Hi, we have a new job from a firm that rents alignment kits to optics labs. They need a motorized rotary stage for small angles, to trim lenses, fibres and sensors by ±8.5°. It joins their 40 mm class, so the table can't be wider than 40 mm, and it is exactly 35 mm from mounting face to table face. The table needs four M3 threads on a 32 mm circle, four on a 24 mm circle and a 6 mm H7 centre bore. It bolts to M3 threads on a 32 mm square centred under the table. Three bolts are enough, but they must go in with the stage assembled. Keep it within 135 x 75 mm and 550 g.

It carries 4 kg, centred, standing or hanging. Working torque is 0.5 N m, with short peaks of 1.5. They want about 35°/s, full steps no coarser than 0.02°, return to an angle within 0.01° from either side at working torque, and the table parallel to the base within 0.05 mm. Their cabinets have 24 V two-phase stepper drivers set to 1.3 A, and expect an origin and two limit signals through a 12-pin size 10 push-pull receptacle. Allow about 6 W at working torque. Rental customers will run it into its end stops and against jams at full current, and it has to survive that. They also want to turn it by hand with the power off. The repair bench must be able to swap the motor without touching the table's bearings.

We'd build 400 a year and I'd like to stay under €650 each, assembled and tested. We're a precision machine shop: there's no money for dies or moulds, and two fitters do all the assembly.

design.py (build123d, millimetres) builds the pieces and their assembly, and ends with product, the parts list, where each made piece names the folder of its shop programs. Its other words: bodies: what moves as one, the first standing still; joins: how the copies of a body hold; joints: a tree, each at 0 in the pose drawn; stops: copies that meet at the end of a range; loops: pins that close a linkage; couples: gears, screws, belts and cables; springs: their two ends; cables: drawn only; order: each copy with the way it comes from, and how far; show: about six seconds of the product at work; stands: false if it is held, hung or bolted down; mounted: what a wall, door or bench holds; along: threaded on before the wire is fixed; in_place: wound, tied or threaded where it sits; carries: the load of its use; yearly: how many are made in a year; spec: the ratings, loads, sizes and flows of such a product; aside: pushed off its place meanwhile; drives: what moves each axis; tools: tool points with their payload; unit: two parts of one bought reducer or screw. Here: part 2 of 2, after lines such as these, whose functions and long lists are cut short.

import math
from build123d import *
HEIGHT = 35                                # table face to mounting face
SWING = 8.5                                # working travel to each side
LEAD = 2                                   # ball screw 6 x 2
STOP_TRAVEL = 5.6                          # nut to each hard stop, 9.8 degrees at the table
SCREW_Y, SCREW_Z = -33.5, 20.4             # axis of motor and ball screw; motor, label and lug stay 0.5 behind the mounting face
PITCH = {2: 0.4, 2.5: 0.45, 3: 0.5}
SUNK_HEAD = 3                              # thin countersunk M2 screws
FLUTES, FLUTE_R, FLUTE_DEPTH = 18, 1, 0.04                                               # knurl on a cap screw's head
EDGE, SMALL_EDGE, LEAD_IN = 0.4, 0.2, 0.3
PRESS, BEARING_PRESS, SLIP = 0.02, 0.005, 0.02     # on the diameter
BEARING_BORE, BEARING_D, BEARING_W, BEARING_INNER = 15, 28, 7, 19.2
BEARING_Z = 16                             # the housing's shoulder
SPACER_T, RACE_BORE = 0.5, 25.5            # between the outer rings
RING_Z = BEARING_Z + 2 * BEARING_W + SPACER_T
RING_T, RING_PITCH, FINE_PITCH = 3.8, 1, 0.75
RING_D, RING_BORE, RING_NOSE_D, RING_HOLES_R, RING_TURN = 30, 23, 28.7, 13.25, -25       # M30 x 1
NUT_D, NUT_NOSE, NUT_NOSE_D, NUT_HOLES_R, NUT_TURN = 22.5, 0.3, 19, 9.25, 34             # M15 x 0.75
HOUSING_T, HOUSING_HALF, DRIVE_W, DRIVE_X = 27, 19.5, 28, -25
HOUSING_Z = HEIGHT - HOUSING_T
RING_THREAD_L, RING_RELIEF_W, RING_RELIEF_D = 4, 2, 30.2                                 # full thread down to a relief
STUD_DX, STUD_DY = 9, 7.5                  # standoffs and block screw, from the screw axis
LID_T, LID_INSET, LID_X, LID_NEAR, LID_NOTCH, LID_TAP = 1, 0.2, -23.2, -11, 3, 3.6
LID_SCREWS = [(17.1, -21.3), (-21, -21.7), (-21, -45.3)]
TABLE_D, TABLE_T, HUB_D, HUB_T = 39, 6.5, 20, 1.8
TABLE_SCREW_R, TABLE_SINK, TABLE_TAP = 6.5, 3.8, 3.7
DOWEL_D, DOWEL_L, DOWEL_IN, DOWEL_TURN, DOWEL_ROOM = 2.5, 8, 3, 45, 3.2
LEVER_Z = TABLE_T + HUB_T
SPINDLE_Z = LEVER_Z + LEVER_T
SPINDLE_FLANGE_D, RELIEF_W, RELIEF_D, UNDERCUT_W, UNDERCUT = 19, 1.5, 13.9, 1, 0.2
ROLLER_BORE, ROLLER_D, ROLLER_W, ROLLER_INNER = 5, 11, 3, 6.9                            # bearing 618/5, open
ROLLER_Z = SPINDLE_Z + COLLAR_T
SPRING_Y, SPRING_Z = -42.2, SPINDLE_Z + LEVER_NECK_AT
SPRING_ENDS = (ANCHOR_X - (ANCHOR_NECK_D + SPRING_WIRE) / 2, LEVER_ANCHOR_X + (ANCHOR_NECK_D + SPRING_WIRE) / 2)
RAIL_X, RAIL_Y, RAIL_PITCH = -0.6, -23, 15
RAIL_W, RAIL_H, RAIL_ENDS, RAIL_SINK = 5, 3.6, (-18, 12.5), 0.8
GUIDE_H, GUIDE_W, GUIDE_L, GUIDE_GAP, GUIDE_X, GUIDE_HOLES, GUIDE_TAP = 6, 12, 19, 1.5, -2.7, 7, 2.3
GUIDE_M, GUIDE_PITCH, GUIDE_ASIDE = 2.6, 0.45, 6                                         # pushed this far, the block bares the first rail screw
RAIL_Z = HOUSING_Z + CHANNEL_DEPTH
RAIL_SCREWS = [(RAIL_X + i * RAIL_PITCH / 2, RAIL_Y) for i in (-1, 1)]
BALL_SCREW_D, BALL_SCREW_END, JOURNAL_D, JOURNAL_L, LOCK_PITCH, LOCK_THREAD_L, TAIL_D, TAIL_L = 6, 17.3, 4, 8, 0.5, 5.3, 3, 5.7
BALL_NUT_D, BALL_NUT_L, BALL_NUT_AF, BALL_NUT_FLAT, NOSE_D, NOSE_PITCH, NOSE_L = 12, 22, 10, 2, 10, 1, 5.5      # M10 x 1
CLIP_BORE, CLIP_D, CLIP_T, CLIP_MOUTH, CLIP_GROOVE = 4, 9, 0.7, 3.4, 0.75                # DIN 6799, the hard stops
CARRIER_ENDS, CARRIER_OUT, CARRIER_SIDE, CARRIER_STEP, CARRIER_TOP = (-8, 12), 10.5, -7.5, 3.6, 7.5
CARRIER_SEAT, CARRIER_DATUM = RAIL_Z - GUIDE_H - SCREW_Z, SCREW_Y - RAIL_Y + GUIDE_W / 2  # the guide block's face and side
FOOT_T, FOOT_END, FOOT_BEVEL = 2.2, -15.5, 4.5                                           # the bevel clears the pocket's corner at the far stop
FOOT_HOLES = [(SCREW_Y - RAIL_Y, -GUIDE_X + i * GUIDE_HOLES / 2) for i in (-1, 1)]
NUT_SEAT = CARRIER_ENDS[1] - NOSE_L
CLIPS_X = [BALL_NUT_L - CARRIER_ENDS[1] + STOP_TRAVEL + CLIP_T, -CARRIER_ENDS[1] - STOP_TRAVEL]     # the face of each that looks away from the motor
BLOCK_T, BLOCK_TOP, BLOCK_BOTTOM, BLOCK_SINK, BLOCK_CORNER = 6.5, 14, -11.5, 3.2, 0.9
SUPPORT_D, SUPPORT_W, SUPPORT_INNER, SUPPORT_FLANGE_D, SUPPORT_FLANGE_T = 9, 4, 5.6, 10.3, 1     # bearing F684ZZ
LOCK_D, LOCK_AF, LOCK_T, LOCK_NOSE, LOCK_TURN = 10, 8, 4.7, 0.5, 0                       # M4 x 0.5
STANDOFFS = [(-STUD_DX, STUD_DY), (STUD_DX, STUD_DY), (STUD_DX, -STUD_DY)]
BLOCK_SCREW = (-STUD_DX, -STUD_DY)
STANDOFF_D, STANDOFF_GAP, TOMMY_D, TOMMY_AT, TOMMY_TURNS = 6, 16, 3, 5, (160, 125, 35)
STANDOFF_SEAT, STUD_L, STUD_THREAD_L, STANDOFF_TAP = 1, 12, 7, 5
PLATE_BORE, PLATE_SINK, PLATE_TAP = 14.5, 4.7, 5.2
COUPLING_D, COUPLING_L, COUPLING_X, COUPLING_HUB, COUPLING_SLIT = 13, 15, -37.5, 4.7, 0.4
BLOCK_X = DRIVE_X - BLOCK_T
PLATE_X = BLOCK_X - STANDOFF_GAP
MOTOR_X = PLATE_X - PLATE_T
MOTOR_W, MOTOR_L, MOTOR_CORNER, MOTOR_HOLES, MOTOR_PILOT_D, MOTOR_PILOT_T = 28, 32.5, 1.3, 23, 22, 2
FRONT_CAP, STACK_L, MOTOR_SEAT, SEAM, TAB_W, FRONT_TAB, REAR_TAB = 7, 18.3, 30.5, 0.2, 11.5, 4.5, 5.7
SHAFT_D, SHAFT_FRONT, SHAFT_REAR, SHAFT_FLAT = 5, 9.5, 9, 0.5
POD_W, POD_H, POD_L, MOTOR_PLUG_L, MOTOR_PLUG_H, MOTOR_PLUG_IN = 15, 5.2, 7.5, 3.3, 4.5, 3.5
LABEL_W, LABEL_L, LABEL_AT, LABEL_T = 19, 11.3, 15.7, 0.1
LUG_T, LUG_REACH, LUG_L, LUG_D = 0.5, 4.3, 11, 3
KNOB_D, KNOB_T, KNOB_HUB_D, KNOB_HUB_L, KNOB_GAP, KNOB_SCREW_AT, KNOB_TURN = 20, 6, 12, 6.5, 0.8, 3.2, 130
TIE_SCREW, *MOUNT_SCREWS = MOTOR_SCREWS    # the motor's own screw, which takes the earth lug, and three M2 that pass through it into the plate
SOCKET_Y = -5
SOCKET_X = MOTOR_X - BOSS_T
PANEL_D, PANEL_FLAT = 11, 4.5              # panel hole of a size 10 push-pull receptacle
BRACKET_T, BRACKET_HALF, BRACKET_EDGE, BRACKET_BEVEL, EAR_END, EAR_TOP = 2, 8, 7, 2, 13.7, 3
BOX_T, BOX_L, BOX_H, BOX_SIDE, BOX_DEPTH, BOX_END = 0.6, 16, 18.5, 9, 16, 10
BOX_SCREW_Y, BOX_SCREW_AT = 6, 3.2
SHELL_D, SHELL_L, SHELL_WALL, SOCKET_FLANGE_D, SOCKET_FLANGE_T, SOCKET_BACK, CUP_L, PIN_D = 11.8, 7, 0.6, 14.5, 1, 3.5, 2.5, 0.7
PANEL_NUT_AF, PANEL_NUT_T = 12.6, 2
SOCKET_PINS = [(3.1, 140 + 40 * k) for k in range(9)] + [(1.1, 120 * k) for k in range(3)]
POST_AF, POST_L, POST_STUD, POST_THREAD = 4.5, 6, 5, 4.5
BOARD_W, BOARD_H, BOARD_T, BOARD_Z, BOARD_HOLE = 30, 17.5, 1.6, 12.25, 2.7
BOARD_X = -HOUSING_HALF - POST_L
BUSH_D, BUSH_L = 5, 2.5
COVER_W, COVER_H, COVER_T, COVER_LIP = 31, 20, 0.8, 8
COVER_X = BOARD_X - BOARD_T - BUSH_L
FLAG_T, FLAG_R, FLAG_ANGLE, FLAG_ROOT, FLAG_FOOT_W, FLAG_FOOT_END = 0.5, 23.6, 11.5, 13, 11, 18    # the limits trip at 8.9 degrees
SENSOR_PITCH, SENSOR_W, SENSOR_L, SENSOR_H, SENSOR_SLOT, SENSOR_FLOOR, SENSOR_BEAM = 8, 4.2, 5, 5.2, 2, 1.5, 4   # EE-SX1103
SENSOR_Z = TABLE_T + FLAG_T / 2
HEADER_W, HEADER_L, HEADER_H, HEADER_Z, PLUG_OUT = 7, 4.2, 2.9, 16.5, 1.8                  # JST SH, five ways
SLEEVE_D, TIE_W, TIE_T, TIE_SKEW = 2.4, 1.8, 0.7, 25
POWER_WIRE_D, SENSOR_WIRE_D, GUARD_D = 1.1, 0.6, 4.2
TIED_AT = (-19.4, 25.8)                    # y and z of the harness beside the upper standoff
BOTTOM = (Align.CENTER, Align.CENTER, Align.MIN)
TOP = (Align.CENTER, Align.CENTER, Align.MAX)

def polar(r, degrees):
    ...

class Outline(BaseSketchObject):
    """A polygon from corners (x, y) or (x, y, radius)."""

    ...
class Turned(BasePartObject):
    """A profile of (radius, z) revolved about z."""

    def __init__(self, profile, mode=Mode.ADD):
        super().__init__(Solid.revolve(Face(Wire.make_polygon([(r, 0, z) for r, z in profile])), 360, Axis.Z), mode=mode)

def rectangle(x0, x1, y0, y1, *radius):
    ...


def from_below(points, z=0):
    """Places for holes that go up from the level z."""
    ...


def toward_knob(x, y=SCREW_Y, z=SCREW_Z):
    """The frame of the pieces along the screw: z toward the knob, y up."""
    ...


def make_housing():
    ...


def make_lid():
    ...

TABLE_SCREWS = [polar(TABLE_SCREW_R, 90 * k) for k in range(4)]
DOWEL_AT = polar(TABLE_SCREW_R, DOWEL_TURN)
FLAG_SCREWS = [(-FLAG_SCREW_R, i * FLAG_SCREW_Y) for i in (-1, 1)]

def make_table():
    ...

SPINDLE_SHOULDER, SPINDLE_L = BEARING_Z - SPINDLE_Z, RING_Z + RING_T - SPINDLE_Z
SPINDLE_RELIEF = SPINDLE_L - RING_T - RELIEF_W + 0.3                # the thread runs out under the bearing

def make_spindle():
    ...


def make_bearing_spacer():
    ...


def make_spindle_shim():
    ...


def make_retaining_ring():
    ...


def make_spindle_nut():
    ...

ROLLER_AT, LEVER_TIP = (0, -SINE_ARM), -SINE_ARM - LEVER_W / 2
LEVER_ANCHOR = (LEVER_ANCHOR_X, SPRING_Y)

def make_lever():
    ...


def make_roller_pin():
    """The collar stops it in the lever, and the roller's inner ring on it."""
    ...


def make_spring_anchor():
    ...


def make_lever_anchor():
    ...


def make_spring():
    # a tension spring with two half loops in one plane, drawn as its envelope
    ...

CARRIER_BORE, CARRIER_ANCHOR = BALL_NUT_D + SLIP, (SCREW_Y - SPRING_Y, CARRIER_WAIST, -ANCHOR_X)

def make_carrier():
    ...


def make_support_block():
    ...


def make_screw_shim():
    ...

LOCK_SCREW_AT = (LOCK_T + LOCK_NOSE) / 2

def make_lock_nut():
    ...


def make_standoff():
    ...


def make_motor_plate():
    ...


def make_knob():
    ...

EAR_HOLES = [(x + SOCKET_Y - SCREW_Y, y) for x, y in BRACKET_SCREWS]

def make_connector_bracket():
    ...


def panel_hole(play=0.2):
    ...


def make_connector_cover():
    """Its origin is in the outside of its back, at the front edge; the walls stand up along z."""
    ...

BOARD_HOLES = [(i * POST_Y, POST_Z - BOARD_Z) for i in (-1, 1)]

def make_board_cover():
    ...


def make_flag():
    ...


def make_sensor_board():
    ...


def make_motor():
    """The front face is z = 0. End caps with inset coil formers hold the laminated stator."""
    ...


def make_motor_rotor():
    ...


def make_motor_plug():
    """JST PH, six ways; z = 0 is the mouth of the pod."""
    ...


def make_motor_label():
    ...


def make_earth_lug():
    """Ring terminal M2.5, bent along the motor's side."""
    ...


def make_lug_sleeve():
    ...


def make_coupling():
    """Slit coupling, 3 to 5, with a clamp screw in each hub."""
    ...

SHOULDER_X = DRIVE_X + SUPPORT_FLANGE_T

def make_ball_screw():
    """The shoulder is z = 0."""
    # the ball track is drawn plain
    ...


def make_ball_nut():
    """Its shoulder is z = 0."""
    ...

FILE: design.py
def make_guide_rail():
    """Its seat is z = 0, and it hangs down from there."""
    with BuildPart() as rail:
        with BuildSketch():
            Outline(rectangle(*RAIL_ENDS, -RAIL_W / 2, RAIL_W / 2))
        extrude(amount=-RAIL_H)
        with Locations(*[(0, i * RAIL_W / 2, 1 - RAIL_H) for i in (-1, 1)]):     # ball tracks
            Box(2 * RAIL_PITCH + 10, 0.8, 0.8, mode=Mode.SUBTRACT)
        with from_below([(x, 0) for x, _ in RAIL_SCREWS], -RAIL_H):
            CounterBoreHole(1.2, 1.8, RAIL_SINK)
    return rail.part


def make_guide_block():
    with BuildPart() as block:
        with Locations((0, 0, -GUIDE_GAP)):
            Box(GUIDE_L, GUIDE_W, GUIDE_H - GUIDE_GAP, align=TOP)
        Box(GUIDE_L, RAIL_W + 0.06, RAIL_H + 0.1, align=TOP, mode=Mode.SUBTRACT)
        with Locations(*[(0, i * RAIL_W / 2, 1 - RAIL_H) for i in (-1, 1)]):     # ball rows
            Box(GUIDE_L, 0.74, 0.74)
        with from_below([(i * GUIDE_HOLES / 2, 0) for i in (-1, 1)], -GUIDE_H):
            Hole(GUIDE_M / 2, GUIDE_TAP + 0.1)                      # M2.6
    return block.part


def make_inner_ring(bore, outside, width):
    with BuildPart() as ring:
        Turned(rectangle(bore / 2, outside / 2, 0, width))
    return ring.part


def make_outer_ring(inner, outside, width, flange_d=0, flange_t=0):
    """With its balls and shields, which stand back from the faces."""
    bore, r = inner / 2 + 0.05, outside / 2
    race = r - (outside - inner) / 4
    with BuildPart() as ring:
        Turned([(bore, 0.3), (race, 0.3), (race, 0), (r, 0), (r, width), (race, width), (race, width - 0.3), (bore, width - 0.3)])
        if flange_d:
            Turned(rectangle(r, flange_d / 2, width - flange_t, width))
    return ring.part


def make_receptacle():
    """The panel's back is z = 0."""
    front = BRACKET_T + SHELL_L
    with BuildPart() as socket:
        extrude(panel_hole(0), amount=SOCKET_BACK, dir=(0, 0, -1))
        extrude(panel_hole(0), amount=BRACKET_T, dir=(0, 0, 1))
        flange, shell, mouth = SOCKET_FLANGE_D / 2, SHELL_D / 2, SHELL_D / 2 - SHELL_WALL
        Turned([(0, BRACKET_T), (flange, BRACKET_T), (flange, BRACKET_T + SOCKET_FLANGE_T - LEAD_IN), (flange - LEAD_IN, BRACKET_T + SOCKET_FLANGE_T),
                (shell, BRACKET_T + SOCKET_FLANGE_T), (shell, front - SMALL_EDGE), (shell - SMALL_EDGE, front), (mouth, front),
                (mouth, BRACKET_T + SOCKET_FLANGE_T), (0, BRACKET_T + SOCKET_FLANGE_T)])
        with Locations((0, 0, front - 3)), PolarLocations(shell, 2):             # latch windows
            Box(0.6, 2.2, 2.6, mode=Mode.SUBTRACT)
        with Locations((0, 0, front - 3)), PolarLocations(mouth, 3, 90):         # keys
            Box(0.8, 0.8, 5)
        for r, turn in SOCKET_PINS:
            with Locations((*polar(r, turn), -SOCKET_BACK - CUP_L)):
                Cylinder(PIN_D / 2, SOCKET_BACK + CUP_L + front - 2, align=BOTTOM)
    return socket.part


def make_panel_nut():
    with BuildPart() as nut:
        with BuildSketch():
            RegularPolygon(PANEL_NUT_AF / 2, 6, major_radius=False, rotation=30)
            Circle(PANEL_D / 2, mode=Mode.SUBTRACT)
        extrude(amount=-PANEL_NUT_T)
    return nut.part


def make_board_post():
    with BuildPart() as post:
        with BuildSketch():
            RegularPolygon(POST_AF / 2, 6, major_radius=False)
        extrude(amount=POST_L)
        Cylinder(1.25, POST_STUD, align=TOP)
        with Locations((0, 0, POST_L)):
            Hole(1.25, POST_THREAD)
    return post.part


def make_cover_spacer():
    with BuildPart() as spacer:
        Turned(rectangle(BOARD_HOLE / 2, BUSH_D / 2, 0, BUSH_L))
    return spacer.part


def make_photo_interrupter():
    with BuildPart() as sensor:
        Box(SENSOR_W, SENSOR_L, SENSOR_H, align=TOP)
        with Locations((0, 0, -SENSOR_FLOOR)):
            Box(SENSOR_W, SENSOR_SLOT, SENSOR_H, align=TOP, mode=Mode.SUBTRACT)
    return sensor.part


PLUG_W, PLUG_H, PLUG_IN = HEADER_W - 1.6, HEADER_H - 0.9, 3


def make_board_header():
    """Its mouth looks to -x."""
    with BuildPart() as header:
        Box(HEADER_L, HEADER_W, HEADER_H, align=TOP)
        with Locations((-HEADER_L / 2, 0, -HEADER_H / 2)):
            Box(2 * PLUG_IN, PLUG_W, PLUG_H, mode=Mode.SUBTRACT)
    return header.part


def make_board_plug():
    with BuildPart() as plug:
        with Locations((PLUG_IN / 2, 0, 0)):
            Box(PLUG_IN, PLUG_W + PRESS, PLUG_H + PRESS)
        with Locations((-PLUG_OUT / 2, 0, 0)):
            Box(PLUG_OUT, HEADER_W, HEADER_H - 0.1)
    return plug.part


def strap_round(bundle):
    """A tie's strap, drawn tight round a sketch of what it holds."""
    rim = [e @ (k / 12) for e in bundle.edges() for k in range(12)]
    inside = Face(Wire.make_convex_hull([Edge.make_line(a, b) for a, b in zip(rim, rim[1:]) if (a - b).length > 1e-6])).outer_wire()
    return Face(inside.offset_2d(TIE_T), [inside])


def make_standoff_tie():
    """Through the cross hole of the standoff at the origin, and round the harness."""
    r, harness = STANDOFF_D / 2 + 0.03, (SCREW_Y + STUD_DX - TIED_AT[0], TIED_AT[1] - SCREW_Z - STUD_DY)
    with BuildPart() as tie:
        with BuildSketch(mode=Mode.PRIVATE) as bundle:
            Circle(r)
            with Locations(Rot(0, 0, TOMMY_TURNS[0] - 180)), Locations((0, r - 1.1)):
                Rectangle(4 * r, 2 * r, mode=Mode.SUBTRACT)
            with Locations(harness):
                Circle(SLEEVE_D / 2 + 0.15)
        extrude(strap_round(bundle.sketch), amount=TIE_W / 2, both=True)
        with Locations(harness), PolarLocations(SLEEVE_D / 2 + 1.5, 1, 150):
            Box(2.4, 3, 3)
    return tie.part


def make_post_tie():
    """It lies aslant round the post at the origin and the harness that crosses under it."""
    skew = math.radians(TIE_SKEW)
    reach = (POST_AF / math.sqrt(3) + 0.02) / math.cos(skew) + TIE_W / 2 * math.tan(skew)
    with BuildPart() as tie:
        with BuildSketch(mode=Mode.PRIVATE) as bundle:
            Ellipse(reach, POST_AF / 2 + 0.5)
            with Locations((0, -POST_TIE_DROP)):
                Ellipse(reach, SLEEVE_D / 2 + 0.5)
        extrude(strap_round(bundle.sketch), amount=TIE_W / 2, both=True)
        with PolarLocations(POST_AF / 2 + 1.9, 1, 110):
            Box(2.4, 3, 3)
    return tie.part


# ================================================================ fasteners

def shank(m, length):
    return [(m / 2, 0), (m / 2, 0.12 * m - length), (0.38 * m, -length), (0, -length)]


def hex_socket(key, top, depth):
    with BuildSketch(Plane.XY.offset(top)) as socket:
        RegularPolygon(key / 2, 6, major_radius=False)
    return extrude(socket.sketch, amount=-depth, mode=Mode.PRIVATE)


def make_cap_screw(m, length, knurled=False):
    """ISO 4762; M2.6 is JIS B 1176."""
    head, key = {2: (3.8, 1.5), 2.5: (4.5, 2), 2.6: (4.5, 2), 3: (5.5, 2.5)}[m]
    recess = hex_socket(key, m, 0.55 * m)
    with BuildPart() as screw:
        Turned([(0, m), (head / 2 - 0.1 * m, m), (head / 2, 0.9 * m), (head / 2, 0), *shank(m, length)])
        add(recess, mode=Mode.SUBTRACT)
        if knurled:
            with BuildSketch(), PolarLocations(head / 2 + FLUTE_R - FLUTE_DEPTH, FLUTES):
                Circle(FLUTE_R)
            extrude(amount=0.8 * m, mode=Mode.SUBTRACT)
    return screw.part


def make_cross_screw(m, length, head, high, sunk=False):
    """A pan head (ISO 7045) or a thin countersunk head, with a cross recess."""
    with BuildPart() as screw:
        if sunk:
            Turned([(0, 0), (head / 2, 0), (m / 2, -high), *shank(m, length)[1:]])
        else:
            Turned([(0, high), (head / 2, high), (head / 2, 0), *shank(m, length)])
            fillet(screw.edges().group_by(Axis.Z)[-1], 0.55 * high)
        with Locations((0, 0, 0 if sunk else high)), PolarLocations(0, 2, angular_range=180):
            Box(0.55 * head, 0.12 * head, 1.1 * high, mode=Mode.SUBTRACT)
    return screw.part


def make_set_screw(m, length):
    """ISO 4026."""
    recess = hex_socket(m / 2, 0, 0.4 * length)
    with BuildPart() as screw:
        Turned([(0, 0), *shank(m, length)])
        add(recess, mode=Mode.SUBTRACT)
    return screw.part


def make_dowel(d, length):
    """ISO 2338."""
    with BuildPart() as pin:
        Cylinder(d / 2, length, align=BOTTOM)
        chamfer(pin.edges().filter_by(GeomType.CIRCLE), 0.1 * d)
    return pin.part


def make_stop_clip():
    """DIN 6799."""
    with BuildPart() as clip:
        with BuildSketch():
            Circle(CLIP_D / 2)
            Circle(CLIP_BORE / 2, mode=Mode.SUBTRACT)
            Outline([(0, CLIP_MOUTH / 2), (CLIP_BORE / 2, CLIP_MOUTH / 2), (CLIP_D / 2, CLIP_MOUTH * 0.7),
                     (CLIP_D / 2, -CLIP_MOUTH * 0.7), (CLIP_BORE / 2, -CLIP_MOUTH / 2), (0, -CLIP_MOUTH / 2)], Mode.SUBTRACT)
            with PolarLocations(CLIP_BORE / 2, 2, 115, 260):
                Circle(CLIP_BORE / 4, mode=Mode.SUBTRACT)
        extrude(amount=CLIP_T)
    return clip.part


# ================================================================ wiring

def lead(d, colour, corners):
    """A wire along a polygon: it touches the middle of each inner side, and so rounds every corner."""
    sides = [(Vector(a), Vector(b)) for a, b in zip(corners, corners[1:])]
    stations = [(sides[0][0], *sides[0]), *[((a + b) / 2, a, b) for a, b in sides[1:-1]], (sides[-1][1], *sides[-1])]
    return {"d": d, "finish": colour, "through": [["frame", [round(v, 2) for v in p], [round(v, 3) for v in (b - a).normalized()]] for p, a, b in stations]}


def cup(pin):
    """The end of a solder cup on the receptacle."""
    x, y = polar(*SOCKET_PINS[pin - 1])
    return SOCKET_X + SOCKET_BACK + CUP_L, SOCKET_Y - x, SCREW_Z + y


MOTOR_PLUG_X = MOTOR_X - MOTOR_L + EDGE + POD_L
MOTOR_PLUG_Y = SCREW_Y + MOTOR_W / 2 + POD_H / 2
LUG_END = (MOTOR_X - MOTOR_SEAT - LUG_T + LUG_L - 1, SCREW_Y + MOTOR_HOLES / 2 + LUG_REACH, SCREW_Z + MOTOR_HOLES / 2)
POST_TIE_DROP = POST_AF / 2 + SLEEVE_D / 2 + 0.5
HARNESS = [(-47, -9.3, 21.4), (-46.7, -14.9, 23.7), (-39.6, -20.2, 26.1), (-30.7, -18, 25.4), (-25.6, -17.6, 18.7), (-23.4, -14.2, 14.3), (-21.4, -8.7, 13.1), (-21.5, -5, 12.5)]
HARNESS_MOUTH = (-46.8, -10.3, 21.8)
GUARD_Z = SCREW_Z + 6
GUARD = [(-65, -15.9, GUARD_Z), (-62.5, -15.1, GUARD_Z), (-59.3, -14.2, GUARD_Z)]       # a sleeve where the wires pass the bracket's edge


def into_cup(pin, dy, dz):
    """Through the guard sleeve, between bracket and motor plate, and round to a solder cup."""
    x, y, z = cup(pin)
    entry = (-10.9 + dy, GUARD_Z + 1.6 + dz)
    turn = x + math.dist(entry, (y, z)) / 2
    return [(-64, -15.6 + dy, GUARD_Z + dz), (-59.6, -14 + dy, GUARD_Z + dz), (-58.5, -13.1 + dy, GUARD_Z + dz), (turn, *entry), (turn, y, z), (x, y, z)]


def motor_lead(colour, way, pin, dy, dz):
    x, z = MOTOR_PLUG_X + MOTOR_PLUG_L, SCREW_Z + 7 - 2 * way
    return lead(POWER_WIRE_D, colour, [(x, MOTOR_PLUG_Y, z), (x + 4, MOTOR_PLUG_Y, z), (-69, -16.3 + dy, GUARD_Z - 1.5 + dz - 0.3 * way), *into_cup(pin, dy, dz)])


def sensor_lead(colour, way):
    """Its two ends: from pin 5 + way into the harness, and out of it, past the header and back into the plug."""
    (cup_x, *cup_at), (harness_x, *harness_at) = cup(5 + way), HARNESS[-1]
    x, y, z = BOARD_X + HEADER_H / 2, HEADER_L / 2 + PLUG_OUT, HEADER_Z - 3 + way
    turn = y + math.dist((harness_x, harness_at[1] - 2.2), (x, z)) / 2
    return [lead(SENSOR_WIRE_D, colour, [(cup_x, *cup_at), (HARNESS[0][0] - 1, *cup_at), HARNESS_MOUTH]),
            lead(SENSOR_WIRE_D, colour, [HARNESS[-1], (harness_x, 1.5, harness_at[1] - 2.2), (harness_x, turn, harness_at[1] - 2.2), (x, turn, z), (x, y, z)])]


# ================================================================ product

def copies(name, count):
    return [f"{name}-{k + 1}" for k in range(count)]


def thread(male, d, pitch, start, end):
    return {"male": male, "d": d, "pitch": pitch, "from": list(start), "to": list(end)}


def made(folder, material, finish, *threads):
    return {"folder": folder, "material": material, "finish": finish, **({"threads": list(threads)} if threads else {})}


def bought(name, finish, material, grams, *threads, **more):
    return {"bought": name, "finish": finish, "material": material, "grams": grams, **({"threads": list(threads)} if threads else {}), **more}


ALUMINIUM, STAINLESS, SHEET = "aluminium 6061-T6", "stainless steel 303", "stainless steel 304"
BLACK, BRIGHT = "#2c2c31 anodised aluminium", "stainless steel"
MOTOR = "stepper motor NEMA 11, two phases, 1.8 deg, 1.3 A, 1.45 ohm, 0.078 N m, double shaft cut to length, rear-mount version: bonded caps, one tie screw, three through holes"
BALL_SCREW = "ground ball screw 6 x 2 with preloaded nut, threaded nose M10 x 1, ends machined"
GUIDE = "miniature linear guide MGN5H, rail 30.5"
ROLLER = "open ball bearing 618/5, 5 x 11 x 3"
SUPPORT = "flanged ball bearing F684ZZ 4 x 9 x 4"
SOCKET = "push-pull receptacle, size 10, 12 pins, 2 A, with panel nut"
UP, DOWN, OUT, IN = [0, 0, 1], [0, 0, -1], [-1, 0, 0], [1, 0, 0]


def put(names, way, travel):
    return {"put": [names] if isinstance(names, str) else names, "from": way, "travel": travel}


def across_screw(turn):
    """The direction at this angle about the screw, in the frame of toward_knob."""
    x, y = polar(1, turn)
    return [0, -x, y]


product = {
    "name": "Motorized rotary stage, 40 mm, sine drive",
    "yearly": 400,
    "pieces": {
        "Housing": made("housing", ALUMINIUM, BLACK, thread(False, RING_D, RING_PITCH, (0, 0, HOUSING_T), (0, 0, HOUSING_T - RING_THREAD_L))),
        "Lid": made("lid", "aluminium 5052-H32", BLACK),
        "Table": made("table", ALUMINIUM, BLACK),
        "Spindle": made("spindle", STAINLESS, BRIGHT, thread(True, BEARING_BORE, FINE_PITCH, (0, 0, SPINDLE_L), (0, 0, SPINDLE_RELIEF + RELIEF_W))),
        "Bearing spacer": made("bearing_spacer", SHEET, BRIGHT),
        "Spindle shim": made("spindle_shim", SHEET, BRIGHT),
        "Retaining ring": made("retaining_ring", STAINLESS, BRIGHT, thread(True, RING_D, RING_PITCH, (0, 0, 0), (0, 0, RING_T))),
        "Spindle nut": made("spindle_nut", STAINLESS, BRIGHT, thread(False, BEARING_BORE, FINE_PITCH, (0, 0, 0), (0, 0, RING_T))),
        "Lever": made("lever", SHEET, BRIGHT),
        "Roller pin": made("roller_pin", STAINLESS, BRIGHT),
        "Spring anchor": made("spring_anchor", STAINLESS, BRIGHT),
        "Lever anchor": made("lever_anchor", STAINLESS, BRIGHT),
        "Spring": made("spring", "spring steel", "steel"),
        "Carrier": made("carrier", "case-hardening steel 16MnCr5", "blackened steel", thread(False, NOSE_D, NOSE_PITCH, (0, 0, NUT_SEAT), (0, 0, CARRIER_ENDS[1]))),
        "Screw shim": made("screw_shim", SHEET, BRIGHT),
        "Support block": made("support_block", ALUMINIUM, BLACK),
        "Lock nut": made("lock_nut", STAINLESS, BRIGHT, thread(False, JOURNAL_D, LOCK_PITCH, (0, 0, 0), (0, 0, LOCK_T))),
        "Standoff": made("standoff", STAINLESS, BRIGHT, thread(True, 3, PITCH[3], (0, 0, -STUD_L), (0, 0, STUD_THREAD_L - STUD_L))),
        "Motor plate": made("motor_plate", ALUMINIUM, BLACK),
        "Knob": made("knob", ALUMINIUM, BLACK),
        "Connector bracket": made("connector_bracket", ALUMINIUM, "nickel"),
        "Connector cover": made("connector_cover", SHEET, BRIGHT),
        "Board cover": made("board_cover", "aluminium 5052-H32", BLACK),
        "Flag": made("flag", SHEET, BRIGHT),
        "Sensor board": made("sensor_board", "FR4", "#16805a plastic"),
        "Motor": bought(MOTOR, "#2a2a2e paint", "steel", 82, thread(False, 2.5, PITCH[2.5], (*TIE_SCREW, 0), (*TIE_SCREW, FRONT_CAP))),
        "Motor rotor": bought(MOTOR, "steel", "steel", 28),
        "Motor label": bought("self-adhesive rating label 19 x 11", "#ead93c plastic", "PET", 0.03),
        "Motor plug": bought("plug JST PHR-6, 2 A", "white plastic", "PA6", 0.3),
        "Earth lug": bought("ring terminal M2.5", "tin", "copper", 0.3),
        "Lug sleeve": bought("heat-shrink sleeve 3 x 11", "black rubber", "rubber", 0.05),
        "Coupling": bought("slit clamp coupling 13 x 15, bores 3 and 5, 0.4 N m", "aluminium", "aluminium", 4.5),
        "Ball screw": bought(BALL_SCREW, "steel", "steel", 10, thread(True, JOURNAL_D, LOCK_PITCH, (0, 0, JOURNAL_L), (0, 0, JOURNAL_L + LOCK_THREAD_L))),
        "Ball nut": bought(BALL_SCREW, "steel", "steel", 13, thread(True, NOSE_D, NOSE_PITCH, (0, 0, 0), (0, 0, NOSE_L))),
        "Guide rail": bought(GUIDE, "steel", "stainless steel", 3.6),
        "Guide block": bought(GUIDE, "steel", "stainless steel", 4,
                              *[thread(False, GUIDE_M, GUIDE_PITCH, (i * GUIDE_HOLES / 2, 0, -GUIDE_H), (i * GUIDE_HOLES / 2, 0, GUIDE_TAP - GUIDE_H)) for i in (-1, 1)]),
        "Spindle bearing inner": {"bought": "BEARING 6902"},
        "Spindle bearing outer": {"bought": "BEARING 6902"},
        "Roller inner": bought(ROLLER, "steel", "steel", 0.4),
        "Roller outer": bought(ROLLER, "steel", "steel", 0.8),
        "Screw bearing inner": bought(SUPPORT, "steel", "steel", 0.35),
        "Screw bearing outer": bought(SUPPORT, "steel", "steel", 0.8),
        "Receptacle": bought(SOCKET, "nickel", "brass", 6, thread(True, PANEL_D, FINE_PITCH, (0, 0, 0), (0, 0, -SOCKET_BACK))),
        "Panel nut": bought("panel nut M11 x 0.75", "nickel", "brass", 0.7, thread(False, PANEL_D, FINE_PITCH, (0, 0, 0), (0, 0, -PANEL_NUT_T))),
        "Board post": bought("hexagon spacer M2.5 x 6, male and female", "brass", "brass", 1,
                             thread(True, 2.5, PITCH[2.5], (0, 0, 0), (0, 0, -POST_STUD)), thread(False, 2.5, PITCH[2.5], (0, 0, POST_L), (0, 0, POST_L - POST_THREAD))),
        "Cover spacer": bought("round spacer 2.7 x 5 x 2.5", BLACK, "aluminium", 0.1),
        "Photo-interrupter": bought("photo-interrupter EE-SX1103, 2 mm slot", "black plastic", "PC", 0.15),
        "Board header": bought("header JST SM05B-SRSS-TB", "#e3dac6 plastic", "PA6", 0.15),
        "Board plug": bought("plug JST SHR-05V-S", "white plastic", "PA6", 0.05),
        "Standoff tie": bought("cable tie 1.8 x 70", "black plastic", "PA6", 0.05, flexible=True),
        "Post tie": bought("cable tie 1.8 x 60", "black plastic", "PA6", 0.05, flexible=True),
        "Stop clip": {"bought": "DIN6799 4"},
        "Dowel": {"bought": "ISO2338 2.5x8"},
        "Rail screw": bought("thin-head cross screw M2 x 6", BRIGHT, "stainless steel", 0.17, thread(True, 2, PITCH[2], (0, 0, 0), (0, 0, -6))),
        "Box screw": bought("precision flat-head screw JCIS 10-70, M2 x 3, head 3 x 0.5", BRIGHT, "stainless steel", 0.1, thread(True, 2, PITCH[2], (0, 0, -0.5), (0, 0, -3))),
        "Carrier screw": bought("socket cap screw JIS B 1176, M2.6 x 4, class 12.9", "blackened steel", "steel", 0.4, thread(True, GUIDE_M, GUIDE_PITCH, (0, 0, 0), (0, 0, -4))),
        "Block screw": {"bought": "ISO4762 M3x10", "finish": BRIGHT},
        "Table screw": {"bought": "ISO4762 M2.5x10", "finish": BRIGHT},
        "Plate screw": {"bought": "ISO4762 M2.5x6"},
        "Motor screw": bought("long socket cap screw M2 x 35, knurled head", BRIGHT, "stainless steel", 1, thread(True, 2, PITCH[2], (0, 0, -19), (0, 0, -35))),
        "Earth screw": bought("long cross pan head screw M2.5 x 28", BRIGHT, "stainless steel", 1.2, thread(True, 2.5, PITCH[2.5], (0, 0, -18), (0, 0, -28))),
        "Bracket screw": {"bought": "ISO4762 M2x6", "finish": BRIGHT},
        "Lid screw": bought("precision flat-head screw JCIS 10-70, M2 x 4, head 3 x 0.5", BRIGHT, "stainless steel", 0.1, thread(True, 2, PITCH[2], (0, 0, -0.5), (0, 0, -4))),
        "Flag screw": {"bought": "ISO7045 M2x4"},
        "Cover screw": {"bought": "ISO7045 M2.5x8", "finish": BRIGHT},
        "Knob screw": {"bought": "ISO4026 M2.5x4", "finish": BRIGHT},
        "Lock screw": bought("brass-tipped set screw M2.5 x 3", "blackened steel", "steel", 0.1, thread(True, 2.5, PITCH[2.5], (0, 0, 0), (0, 0, -3))),
    },
    "bodies": {
        "frame": ["Housing-1"],
        "table": ["Table-1", "Spindle-1", "Spindle nut-1", "Lever-1", "Spindle shim-1", "Roller pin-1", "Roller inner-1", "Lever anchor-1", "Dowel-1", "Flag-1",
                  *copies("Spindle bearing inner", 2), *copies("Table screw", 4), *copies("Flag screw", 2)],
        "roller": ["Roller outer-1"],
        "carrier": ["Carrier-1", "Ball nut-1", "Guide block-1", "Spring anchor-1", *copies("Carrier screw", 2)],
        "rotor": ["Motor rotor-1", "Coupling-1", "Ball screw-1", "Screw shim-1", "Lock nut-1", "Lock screw-1", "Knob-1", "Knob screw-1",
                  *copies("Screw bearing inner", 2), *copies("Stop clip", 2)],
    },
    "joins": [
        *[[clip, "Ball screw-1", "snap"] for clip in copies("Stop clip", 2)],
        ["Spindle nut-1", "Spindle-1", "glue"], ["Retaining ring-1", "Housing-1", "glue"], ["Ball nut-1", "Carrier-1", "glue"],      # threadlocker, as on every screw that moves
        ["Dowel-1", "Spindle-1", "press"], ["Roller pin-1", "Lever-1", "press"],
        ["Roller inner-1", "Roller pin-1", "press"], ["Spring anchor-1", "Carrier-1", "press"], ["Lever anchor-1", "Lever-1", "press"],
        *[[ring, "Support block-1", "press"] for ring in copies("Screw bearing outer", 2)],     # light seats; the lock nut draws their flanges onto the block
        ["Coupling-1", "Ball screw-1", "clamp"], ["Coupling-1", "Motor rotor-1", "clamp"],
        ["Motor label-1", "Motor-1", "glue"],
        ["Lug sleeve-1", "Earth lug-1", "crimp"],                   # shrunk on by heat
        ["Motor plug-1", "Motor-1", "press"], ["Board plug-1", "Board header-1", "press"],      # they hold by their friction locks
        *[[part, "Sensor board-1", "solder"] for part in ("Board header-1", *copies("Photo-interrupter", 3))],
        ["Standoff tie-1", "Standoff-1", "tie"], ["Post tie-1", "Board post-2", "tie"],
    ],
    "joints": [
        {"name": "table", "type": "hinge", "on": "frame", "moves": "table", "at": [0, 0, RING_Z - BEARING_W], "axis": UP, "range": [-SWING, SWING]},
        {"name": "roller", "type": "hinge", "on": "table", "moves": "roller", "at": [*ROLLER_AT, ROLLER_Z + ROLLER_W / 2], "axis": UP},
        {"name": "carrier", "type": "slide", "on": "frame", "moves": "carrier", "at": [GUIDE_X, RAIL_Y, RAIL_Z - RAIL_H], "axis": IN, "range": [-STOP_TRAVEL, STOP_TRAVEL]},
        {"name": "rotor", "type": "hinge", "on": "frame", "moves": "rotor", "at": [DRIVE_X - BLOCK_T / 2, SCREW_Y, SCREW_Z], "axis": OUT},
    ],
    # The stops turn with the screw, so their force stays out of its bearings and their friction limits it: 140 N at a stall, 550 N for 0.3 N m on the knob.
    "stops": [{"joint": "carrier", "at": STOP_TRAVEL, "between": ["Ball nut-1", "Stop clip-1"]},
              {"joint": "carrier", "at": -STOP_TRAVEL, "between": ["Ball nut-1", "Stop clip-2"]}],
    "loops": [{"type": "slot", "between": ["carrier", "roller"], "at": [*ROLLER_AT, ROLLER_Z + ROLLER_W / 2], "axis": UP, "along": [0, 1, 0]}],
    "couples": [{"follows": "rotor", "drive": "carrier", "ratio": 360 / LEAD, "between": ["Ball screw-1", "Ball nut-1"], "unit": True}],
    # The screw pushes 15 N rated, 45 N at the peak and 220 N when a blocked table stalls the motor (7 N m through 104 to 1). With the spring, at the peak and at a stall:
    #   roller 75 and 250 N (static rating 280 N); guide block, pitch and yaw together, 0.7 and 2.1 N m (2.3); screw bearing, equivalent load, 35 and 115 N (225)
    "drives": [{"joint": "table", "by": ["Motor-1", "Motor rotor-1"], "rated": 0.5, "peak": 1.5, "speed": 34.8, "brake": False}],
    "tools": [{"on": "Table-1", "at": [0, 0, 0], "payload_kg": 4}],
    "springs": [{"copy": "Spring-1", "from": ["carrier", [SPRING_ENDS[0], SPRING_Y, SPRING_Z]], "to": ["table", [SPRING_ENDS[1], SPRING_Y, SPRING_Z]]}],
    # Rails, both from the cabinet through the 12-pin receptacle (2 A a pin):
    #   motor: chopper driver on 24 V DC, set to 1.3 A a phase and half that at rest; pins 2 and 3, green and orange (A), 4 and 5, red and blue (B), AWG 26
    #   sensors: 24 V DC, 25 mA, from a supply limited to 100 mA; pins 6 (+, red) and 10 (0 V, black), through the black sleeve to ways 1 and 5 of the board's plug
    #   pins 7, 8, 9: CW limit, origin, CCW limit, ways 2 to 4; NPN open collectors, 8 mA, off when the beam is blocked or a wire breaks; same sleeve
    #   pin 1: frame earth, yellow, to the lug under a motor screw; pins 11 and 12 are spare
    # The stage has no brake, encoder or stop button: the cabinet's stop switch cuts the driver's 24 V, and the table can then be turned by hand.
    "cables": [
        lead(POWER_WIRE_D, "#e8c820 plastic", [LUG_END, (-72.5, *LUG_END[1:]), (-70, -17.8, GUARD_Z + 0.5), *into_cup(1, -0.5, 1.1)]),
        motor_lead("#35b98a plastic", 1, 2, 0.7, 0.7), motor_lead("#f08a30 plastic", 3, 3, 0.7, -0.6),
        motor_lead("#d8262c plastic", 4, 4, -0.3, -1.2), motor_lead("#2a4f8f plastic", 6, 5, -0.6, -0.1),
        lead(GUARD_D, "black rubber", GUARD), lead(SLEEVE_D, "black rubber", HARNESS),
        *[end for way, colour in enumerate(("#d8262c plastic", "white plastic", "#808080 plastic", "#7a4a28 plastic", "black plastic")) for end in sensor_lead(colour, way + 1)],
    ],
    "order": [
        {"put": ["Housing-1"]},
        # The rail is pressed against the housing's datum edge while its screws are tightened; the block slides along to bare each of them.
        {"group": "guide", "steps": [{"put": ["Guide rail-1"]}, put("Guide block-1", IN, 30)]},
        put("@guide", DOWN, 30),
        {**put("Rail screw-1", DOWN, 35), "aside": {"Guide block-1": [GUIDE_ASIDE, 0, 0]}},
        {**put("Rail screw-2", DOWN, 35), "aside": {"Guide block-1": [-STOP_TRAVEL, 0, 0]}},
        {"group": "support", "steps": [{"put": ["Support block-1"]}, put(["Screw bearing outer-1", "Screw bearing inner-1"], IN, 10)]},
        {"group": "screw unit", "steps": [
            {"put": ["Carrier-1"]}, put("Spring anchor-1", DOWN, 10),
            put(["Ball screw-1", "Ball nut-1"], IN, 60), put(copies("Stop clip", 2), DOWN, 15),
            put("@support", OUT, 25), put("Screw shim-1", OUT, 20), put(["Screw bearing outer-2", "Screw bearing inner-2"], OUT, 20),
            put("Lock nut-1", OUT, 15), put("Lock screw-1", across_screw(90 + LOCK_TURN), 15)]},
        put("@screw unit", DOWN, 35),
        # The support block is tightened last, with the nut run up to it, and so takes its place from the guide.
        put(copies("Carrier screw", 2), DOWN, 25), put("Block screw-1", OUT, 25), put(copies("Standoff", 3), OUT, 25),
        {"group": "lever", "steps": [{"put": ["Lever-1"]}, put(["Roller pin-1", "Lever anchor-1"], UP, 10), put(["Roller outer-1", "Roller inner-1"], UP, 10)]},
        {"group": "table", "steps": [{"put": ["Table-1"]}, put("Flag-1", UP, 10), put(copies("Flag screw", 2), UP, 10)]},
        {"group": "spindle", "steps": [
            {"put": ["Spindle-1"]}, put("Dowel-1", DOWN, 10), put("@lever", DOWN, 15), put("@table", DOWN, 15), put(copies("Table screw", 4), DOWN, 20)]},
        put(["Spindle bearing outer-1", "Spindle bearing inner-1"], UP, 25),
        put("@spindle", DOWN, 35),                                  # the bearing guides it before the roller meets the fork
        put(["Bearing spacer-1", "Spindle shim-1"], UP, 20), put(["Spindle bearing outer-2", "Spindle bearing inner-2"], UP, 20),
        put("Retaining ring-1", UP, 10), put("Spindle nut-1", UP, 10),
        put("Spring-1", DOWN, 10),                                  # hooked on the lever's anchor, then drawn over the carrier's
        put("Lid-1", [0, -1, 0], 40), put(copies("Lid screw", 3), DOWN, 10),
        put(copies("Board post", 2), OUT, 15),
        {"group": "board", "steps": [
            {"put": ["Sensor board-1"]}, put(["Board header-1", *copies("Photo-interrupter", 3)], IN, 10), put("Board plug-1", [0, 1, 0], 15)]},
        {"put": ["@board"], "path": [[-8, 0, 0], [0, 0, -30]]}, put(copies("Cover spacer", 2), OUT, 10),
        put("Board cover-1", OUT, 15), put(copies("Cover screw", 2), OUT, 15),
        put("Motor plate-1", OUT, 10), put(copies("Plate screw", 3), OUT, 20),
        {"group": "socket", "steps": [{"put": ["Connector bracket-1"]}, put("Receptacle-1", OUT, 15), put("Panel nut-1", IN, 15)]},
        put("@socket", [0, 1, 0], 30), put(copies("Bracket screw", 2), OUT, 60),
        {"group": "motor", "steps": [
            {"put": ["Motor-1", "Motor rotor-1"]}, put("Motor label-1", UP, 5), put("Motor plug-1", IN, 10), put("Coupling-1", IN, 20)]},
        put("@motor", OUT, 30), put(copies("Motor screw", 3), OUT, 45),
        {"group": "lug", "steps": [{"put": ["Earth lug-1"]}, put("Lug sleeve-1", IN, 15)]},
        put("@lug", OUT, 20), put("Earth screw-1", OUT, 35),
        put("Knob-1", OUT, 15), put("Knob screw-1", across_screw(KNOB_TURN), 15),
        put("Connector cover-1", [0, 1, 0], 25), put(copies("Box screw", 2), [0, 1, 0], 10),
        {"put": ["Standoff tie-1", "Post tie-1"], "in_place": "tied"},
    ],
    "show": [{"move": {"table": SWING}, "seconds": 1.5}, {"move": {"table": -SWING}, "seconds": 3}, {"move": {"table": 0}, "seconds": 1.5}],
    "carries": [{"on": ["Table-1"], "newtons": 40, "way": UP}],
    "stands": False,
    "mounted": ["Housing-1"],
    "spec": {"grams": 450,
             "size": [121, 67, HEIGHT], "volts": 24, "watts": 6},
}

if __name__ == "__main__":
    below = Rot(180, 0, 0)

    block, plate, motor = toward_knob(BLOCK_X), toward_knob(PLATE_X), toward_knob(MOTOR_X)
    carrier, socket, board = toward_knob(0), toward_knob(SOCKET_X, SOCKET_Y), toward_knob(BOARD_X, 0, BOARD_Z)
    knob = motor * Location((0, 0, MOTOR_L + KNOB_GAP), (0, 0, KNOB_TURN))
    lock_nut = block * Location((0, 0, SUPPORT_FLANGE_T), (0, 0, LOCK_TURN))
    lug = motor * Pos(*TIE_SCREW, MOTOR_SEAT)
    box = socket * Plane(origin=(-BOX_SIDE, 0, BRACKET_T), x_dir=(0, 0, -1), z_dir=(1, 0, 0)).location
    header = board * Pos(0, HEADER_Z - BOARD_Z)
    roller = Pos(*ROLLER_AT, ROLLER_Z)
    spindle_bearings = [Pos(0, 0, BEARING_Z + k * (BEARING_W + SPACER_T)) for k in range(2)]
    screw_bearings = [toward_knob(SHOULDER_X) * Pos(0, 0, SUPPORT_W) * below, block * Pos(0, 0, SUPPORT_FLANGE_T - SUPPORT_W)]
    standoff, post, spacer, sensor = make_standoff(), make_board_post(), make_cover_spacer(), make_photo_interrupter()
    assembly = Compound(children=[
        Pos(0, 0, HOUSING_Z) * make_housing(),  # Housing-1
        Pos(0, 0, HOUSING_Z - LID_T) * make_lid(),  # Lid-1
        *[Pos(x, y, HOUSING_Z - LID_T) * below * make_cross_screw(2, 4, SUNK_HEAD, 0.5, sunk=True) for x, y in LID_SCREWS],  # Lid screw
        *[place * make_inner_ring(BEARING_BORE, BEARING_INNER, BEARING_W) for place in spindle_bearings],  # Spindle bearing inner
        *[place * make_outer_ring(BEARING_INNER, BEARING_D, BEARING_W) for place in spindle_bearings],  # Spindle bearing outer
        Pos(0, 0, BEARING_Z + BEARING_W) * make_bearing_spacer(),  # Bearing spacer-1
        Pos(0, 0, BEARING_Z + BEARING_W) * make_spindle_shim(),  # Spindle shim-1
        Location((0, 0, RING_Z), (0, 0, RING_TURN)) * make_retaining_ring(),  # Retaining ring-1
        Location((0, 0, RING_Z), (0, 0, NUT_TURN)) * make_spindle_nut(),  # Spindle nut-1
        Pos(0, 0, SPINDLE_Z) * make_spindle(),  # Spindle-1
        Pos(*DOWEL_AT, SPINDLE_Z + DOWEL_IN - DOWEL_L) * make_dowel(DOWEL_D, DOWEL_L),  # Dowel-1
        Pos(0, 0, LEVER_Z) * make_lever(),  # Lever-1
        Pos(*ROLLER_AT, SPINDLE_Z) * make_roller_pin(),  # Roller pin-1
        roller * make_inner_ring(ROLLER_BORE, ROLLER_INNER, ROLLER_W),  # Roller inner-1
        roller * make_outer_ring(ROLLER_INNER, ROLLER_D, ROLLER_W),  # Roller outer-1
        carrier * Location(CARRIER_ANCHOR, (90, 0, 0)) * make_spring_anchor(),  # Spring anchor-1
        Pos(*LEVER_ANCHOR, SPINDLE_Z) * make_lever_anchor(),  # Lever anchor-1
        Location((SPRING_ENDS[0], SPRING_Y, SPRING_Z), (0, 90, 90)) * make_spring(),  # Spring-1
        Location() * make_table(),  # Table-1
        *[Pos(x, y, TABLE_SINK) * below * make_cap_screw(2.5, 10) for x, y in TABLE_SCREWS],  # Table screw
        Pos(0, 0, TABLE_T) * make_flag(),  # Flag-1
        *[Pos(x, y, TABLE_T + FLAG_T) * make_cross_screw(2, 4, 4, 1.6) for x, y in FLAG_SCREWS],  # Flag screw
        Pos(0, RAIL_Y, RAIL_Z) * make_guide_rail(),  # Guide rail-1
        Pos(GUIDE_X, RAIL_Y, RAIL_Z) * make_guide_block(),  # Guide block-1
        *[Pos(x, y, RAIL_Z - RAIL_H + RAIL_SINK) * below * make_cross_screw(2, 6, 3.5, 0.6) for x, y in RAIL_SCREWS],  # Rail screw
        carrier * make_carrier(),  # Carrier-1
        *[carrier * Location((x, CARRIER_SEAT - FOOT_T, z), (90, 0, 0)) * make_cap_screw(GUIDE_M, 4) for x, z in FOOT_HOLES],  # Carrier screw
        carrier * Pos(0, 0, NUT_SEAT) * make_ball_nut(),  # Ball nut-1
        toward_knob(SHOULDER_X) * make_ball_screw(),  # Ball screw-1
        *[toward_knob(x) * Rot(0, 0, 90) * make_stop_clip() for x in CLIPS_X],  # Stop clip
        toward_knob(DRIVE_X) * make_support_block(),  # Support block-1
        block * Pos(*BLOCK_SCREW, -BLOCK_SINK) * make_cap_screw(3, 10),  # Block screw-1
        *[place * make_inner_ring(JOURNAL_D, SUPPORT_INNER, SUPPORT_W) for place in screw_bearings],  # Screw bearing inner
        *[place * make_outer_ring(SUPPORT_INNER, SUPPORT_D, SUPPORT_W, SUPPORT_FLANGE_D, SUPPORT_FLANGE_T) for place in screw_bearings],  # Screw bearing outer
        toward_knob(SHOULDER_X - SUPPORT_W) * make_screw_shim(),  # Screw shim-1
        lock_nut * make_lock_nut(),  # Lock nut-1
        lock_nut * Location((0, JOURNAL_D / 2 + 3, LOCK_SCREW_AT), (-90, 0, 0)) * make_set_screw(2.5, 3),  # Lock screw-1
        toward_knob(COUPLING_X) * make_coupling(),  # Coupling-1
        *[block * Location((x, y, 0), (0, 0, turn)) * standoff for (x, y), turn in zip(STANDOFFS, TOMMY_TURNS)],  # Standoff
        plate * make_motor_plate(),  # Motor plate-1
        *[motor * Pos(x, y, -PLATE_SINK) * make_cap_screw(2.5, 6) for x, y in STANDOFFS],  # Plate screw
        motor * make_motor(),  # Motor-1
        motor * Rot(0, 0, KNOB_TURN) * make_motor_rotor(),  # Motor rotor-1
        Pos(MOTOR_X - LABEL_AT, SCREW_Y, SCREW_Z + MOTOR_W / 2) * make_motor_label(),  # Motor label-1
        toward_knob(MOTOR_PLUG_X, MOTOR_PLUG_Y) * make_motor_plug(),  # Motor plug-1
        lug * make_earth_lug(),  # Earth lug-1
        lug * Pos(-LUG_REACH, 0, 0) * make_lug_sleeve(),  # Lug sleeve-1
        lug * Pos(0, 0, LUG_T) * make_cross_screw(2.5, 28, 4.5, 1.8),  # Earth screw-1
        *[motor * Pos(x, y, MOTOR_SEAT) * make_cap_screw(2, 35, knurled=True) for x, y in MOUNT_SCREWS],  # Motor screw
        knob * make_knob(),  # Knob-1
        knob * Location((SHAFT_D / 2 - SHAFT_FLAT + 4, 0, KNOB_SCREW_AT), (0, 90, 0)) * make_set_screw(2.5, 4),  # Knob screw-1
        socket * make_connector_bracket(),  # Connector bracket-1
        *[socket * Pos(x, y, BRACKET_T) * make_cap_screw(2, 6, knurled=True) for x, y in EAR_HOLES],  # Bracket screw
        socket * make_receptacle(),  # Receptacle-1
        socket * make_panel_nut(),  # Panel nut-1
        box * make_connector_cover(),  # Connector cover-1
        *[box * Pos(BOX_SCREW_AT, i * BOX_SCREW_Y) * below * make_cross_screw(2, 3, SUNK_HEAD, 0.5, sunk=True) for i in (-1, 1)],  # Box screw
        *[board * Pos(x, y, -POST_L) * post for x, y in BOARD_HOLES],  # Board post
        board * make_sensor_board(),  # Sensor board-1
        *[board * Pos(i * SENSOR_PITCH, SENSOR_Z - BOARD_Z) * sensor for i in (-1, 0, 1)],  # Photo-interrupter
        header * make_board_header(),  # Board header-1
        header * Pos(-HEADER_L / 2, 0, -HEADER_H / 2) * make_board_plug(),  # Board plug-1
        *[board * Pos(x, y, BOARD_T) * spacer for x, y in BOARD_HOLES],  # Cover spacer
        toward_knob(COVER_X, 0, BOARD_Z) * make_board_cover(),  # Board cover-1
        *[board * Pos(x, y, BOARD_T + BUSH_L + COVER_T) * make_cross_screw(2.5, 8, 5, 2.1) for x, y in BOARD_HOLES],  # Cover screw
        block * Pos(*STANDOFFS[0], TOMMY_AT) * make_standoff_tie(),  # Standoff tie-1
        board * Location((*BOARD_HOLES[1], -POST_L / 2), (0, TIE_SKEW, 0)) * make_post_tie(),  # Post tie-1
    ])
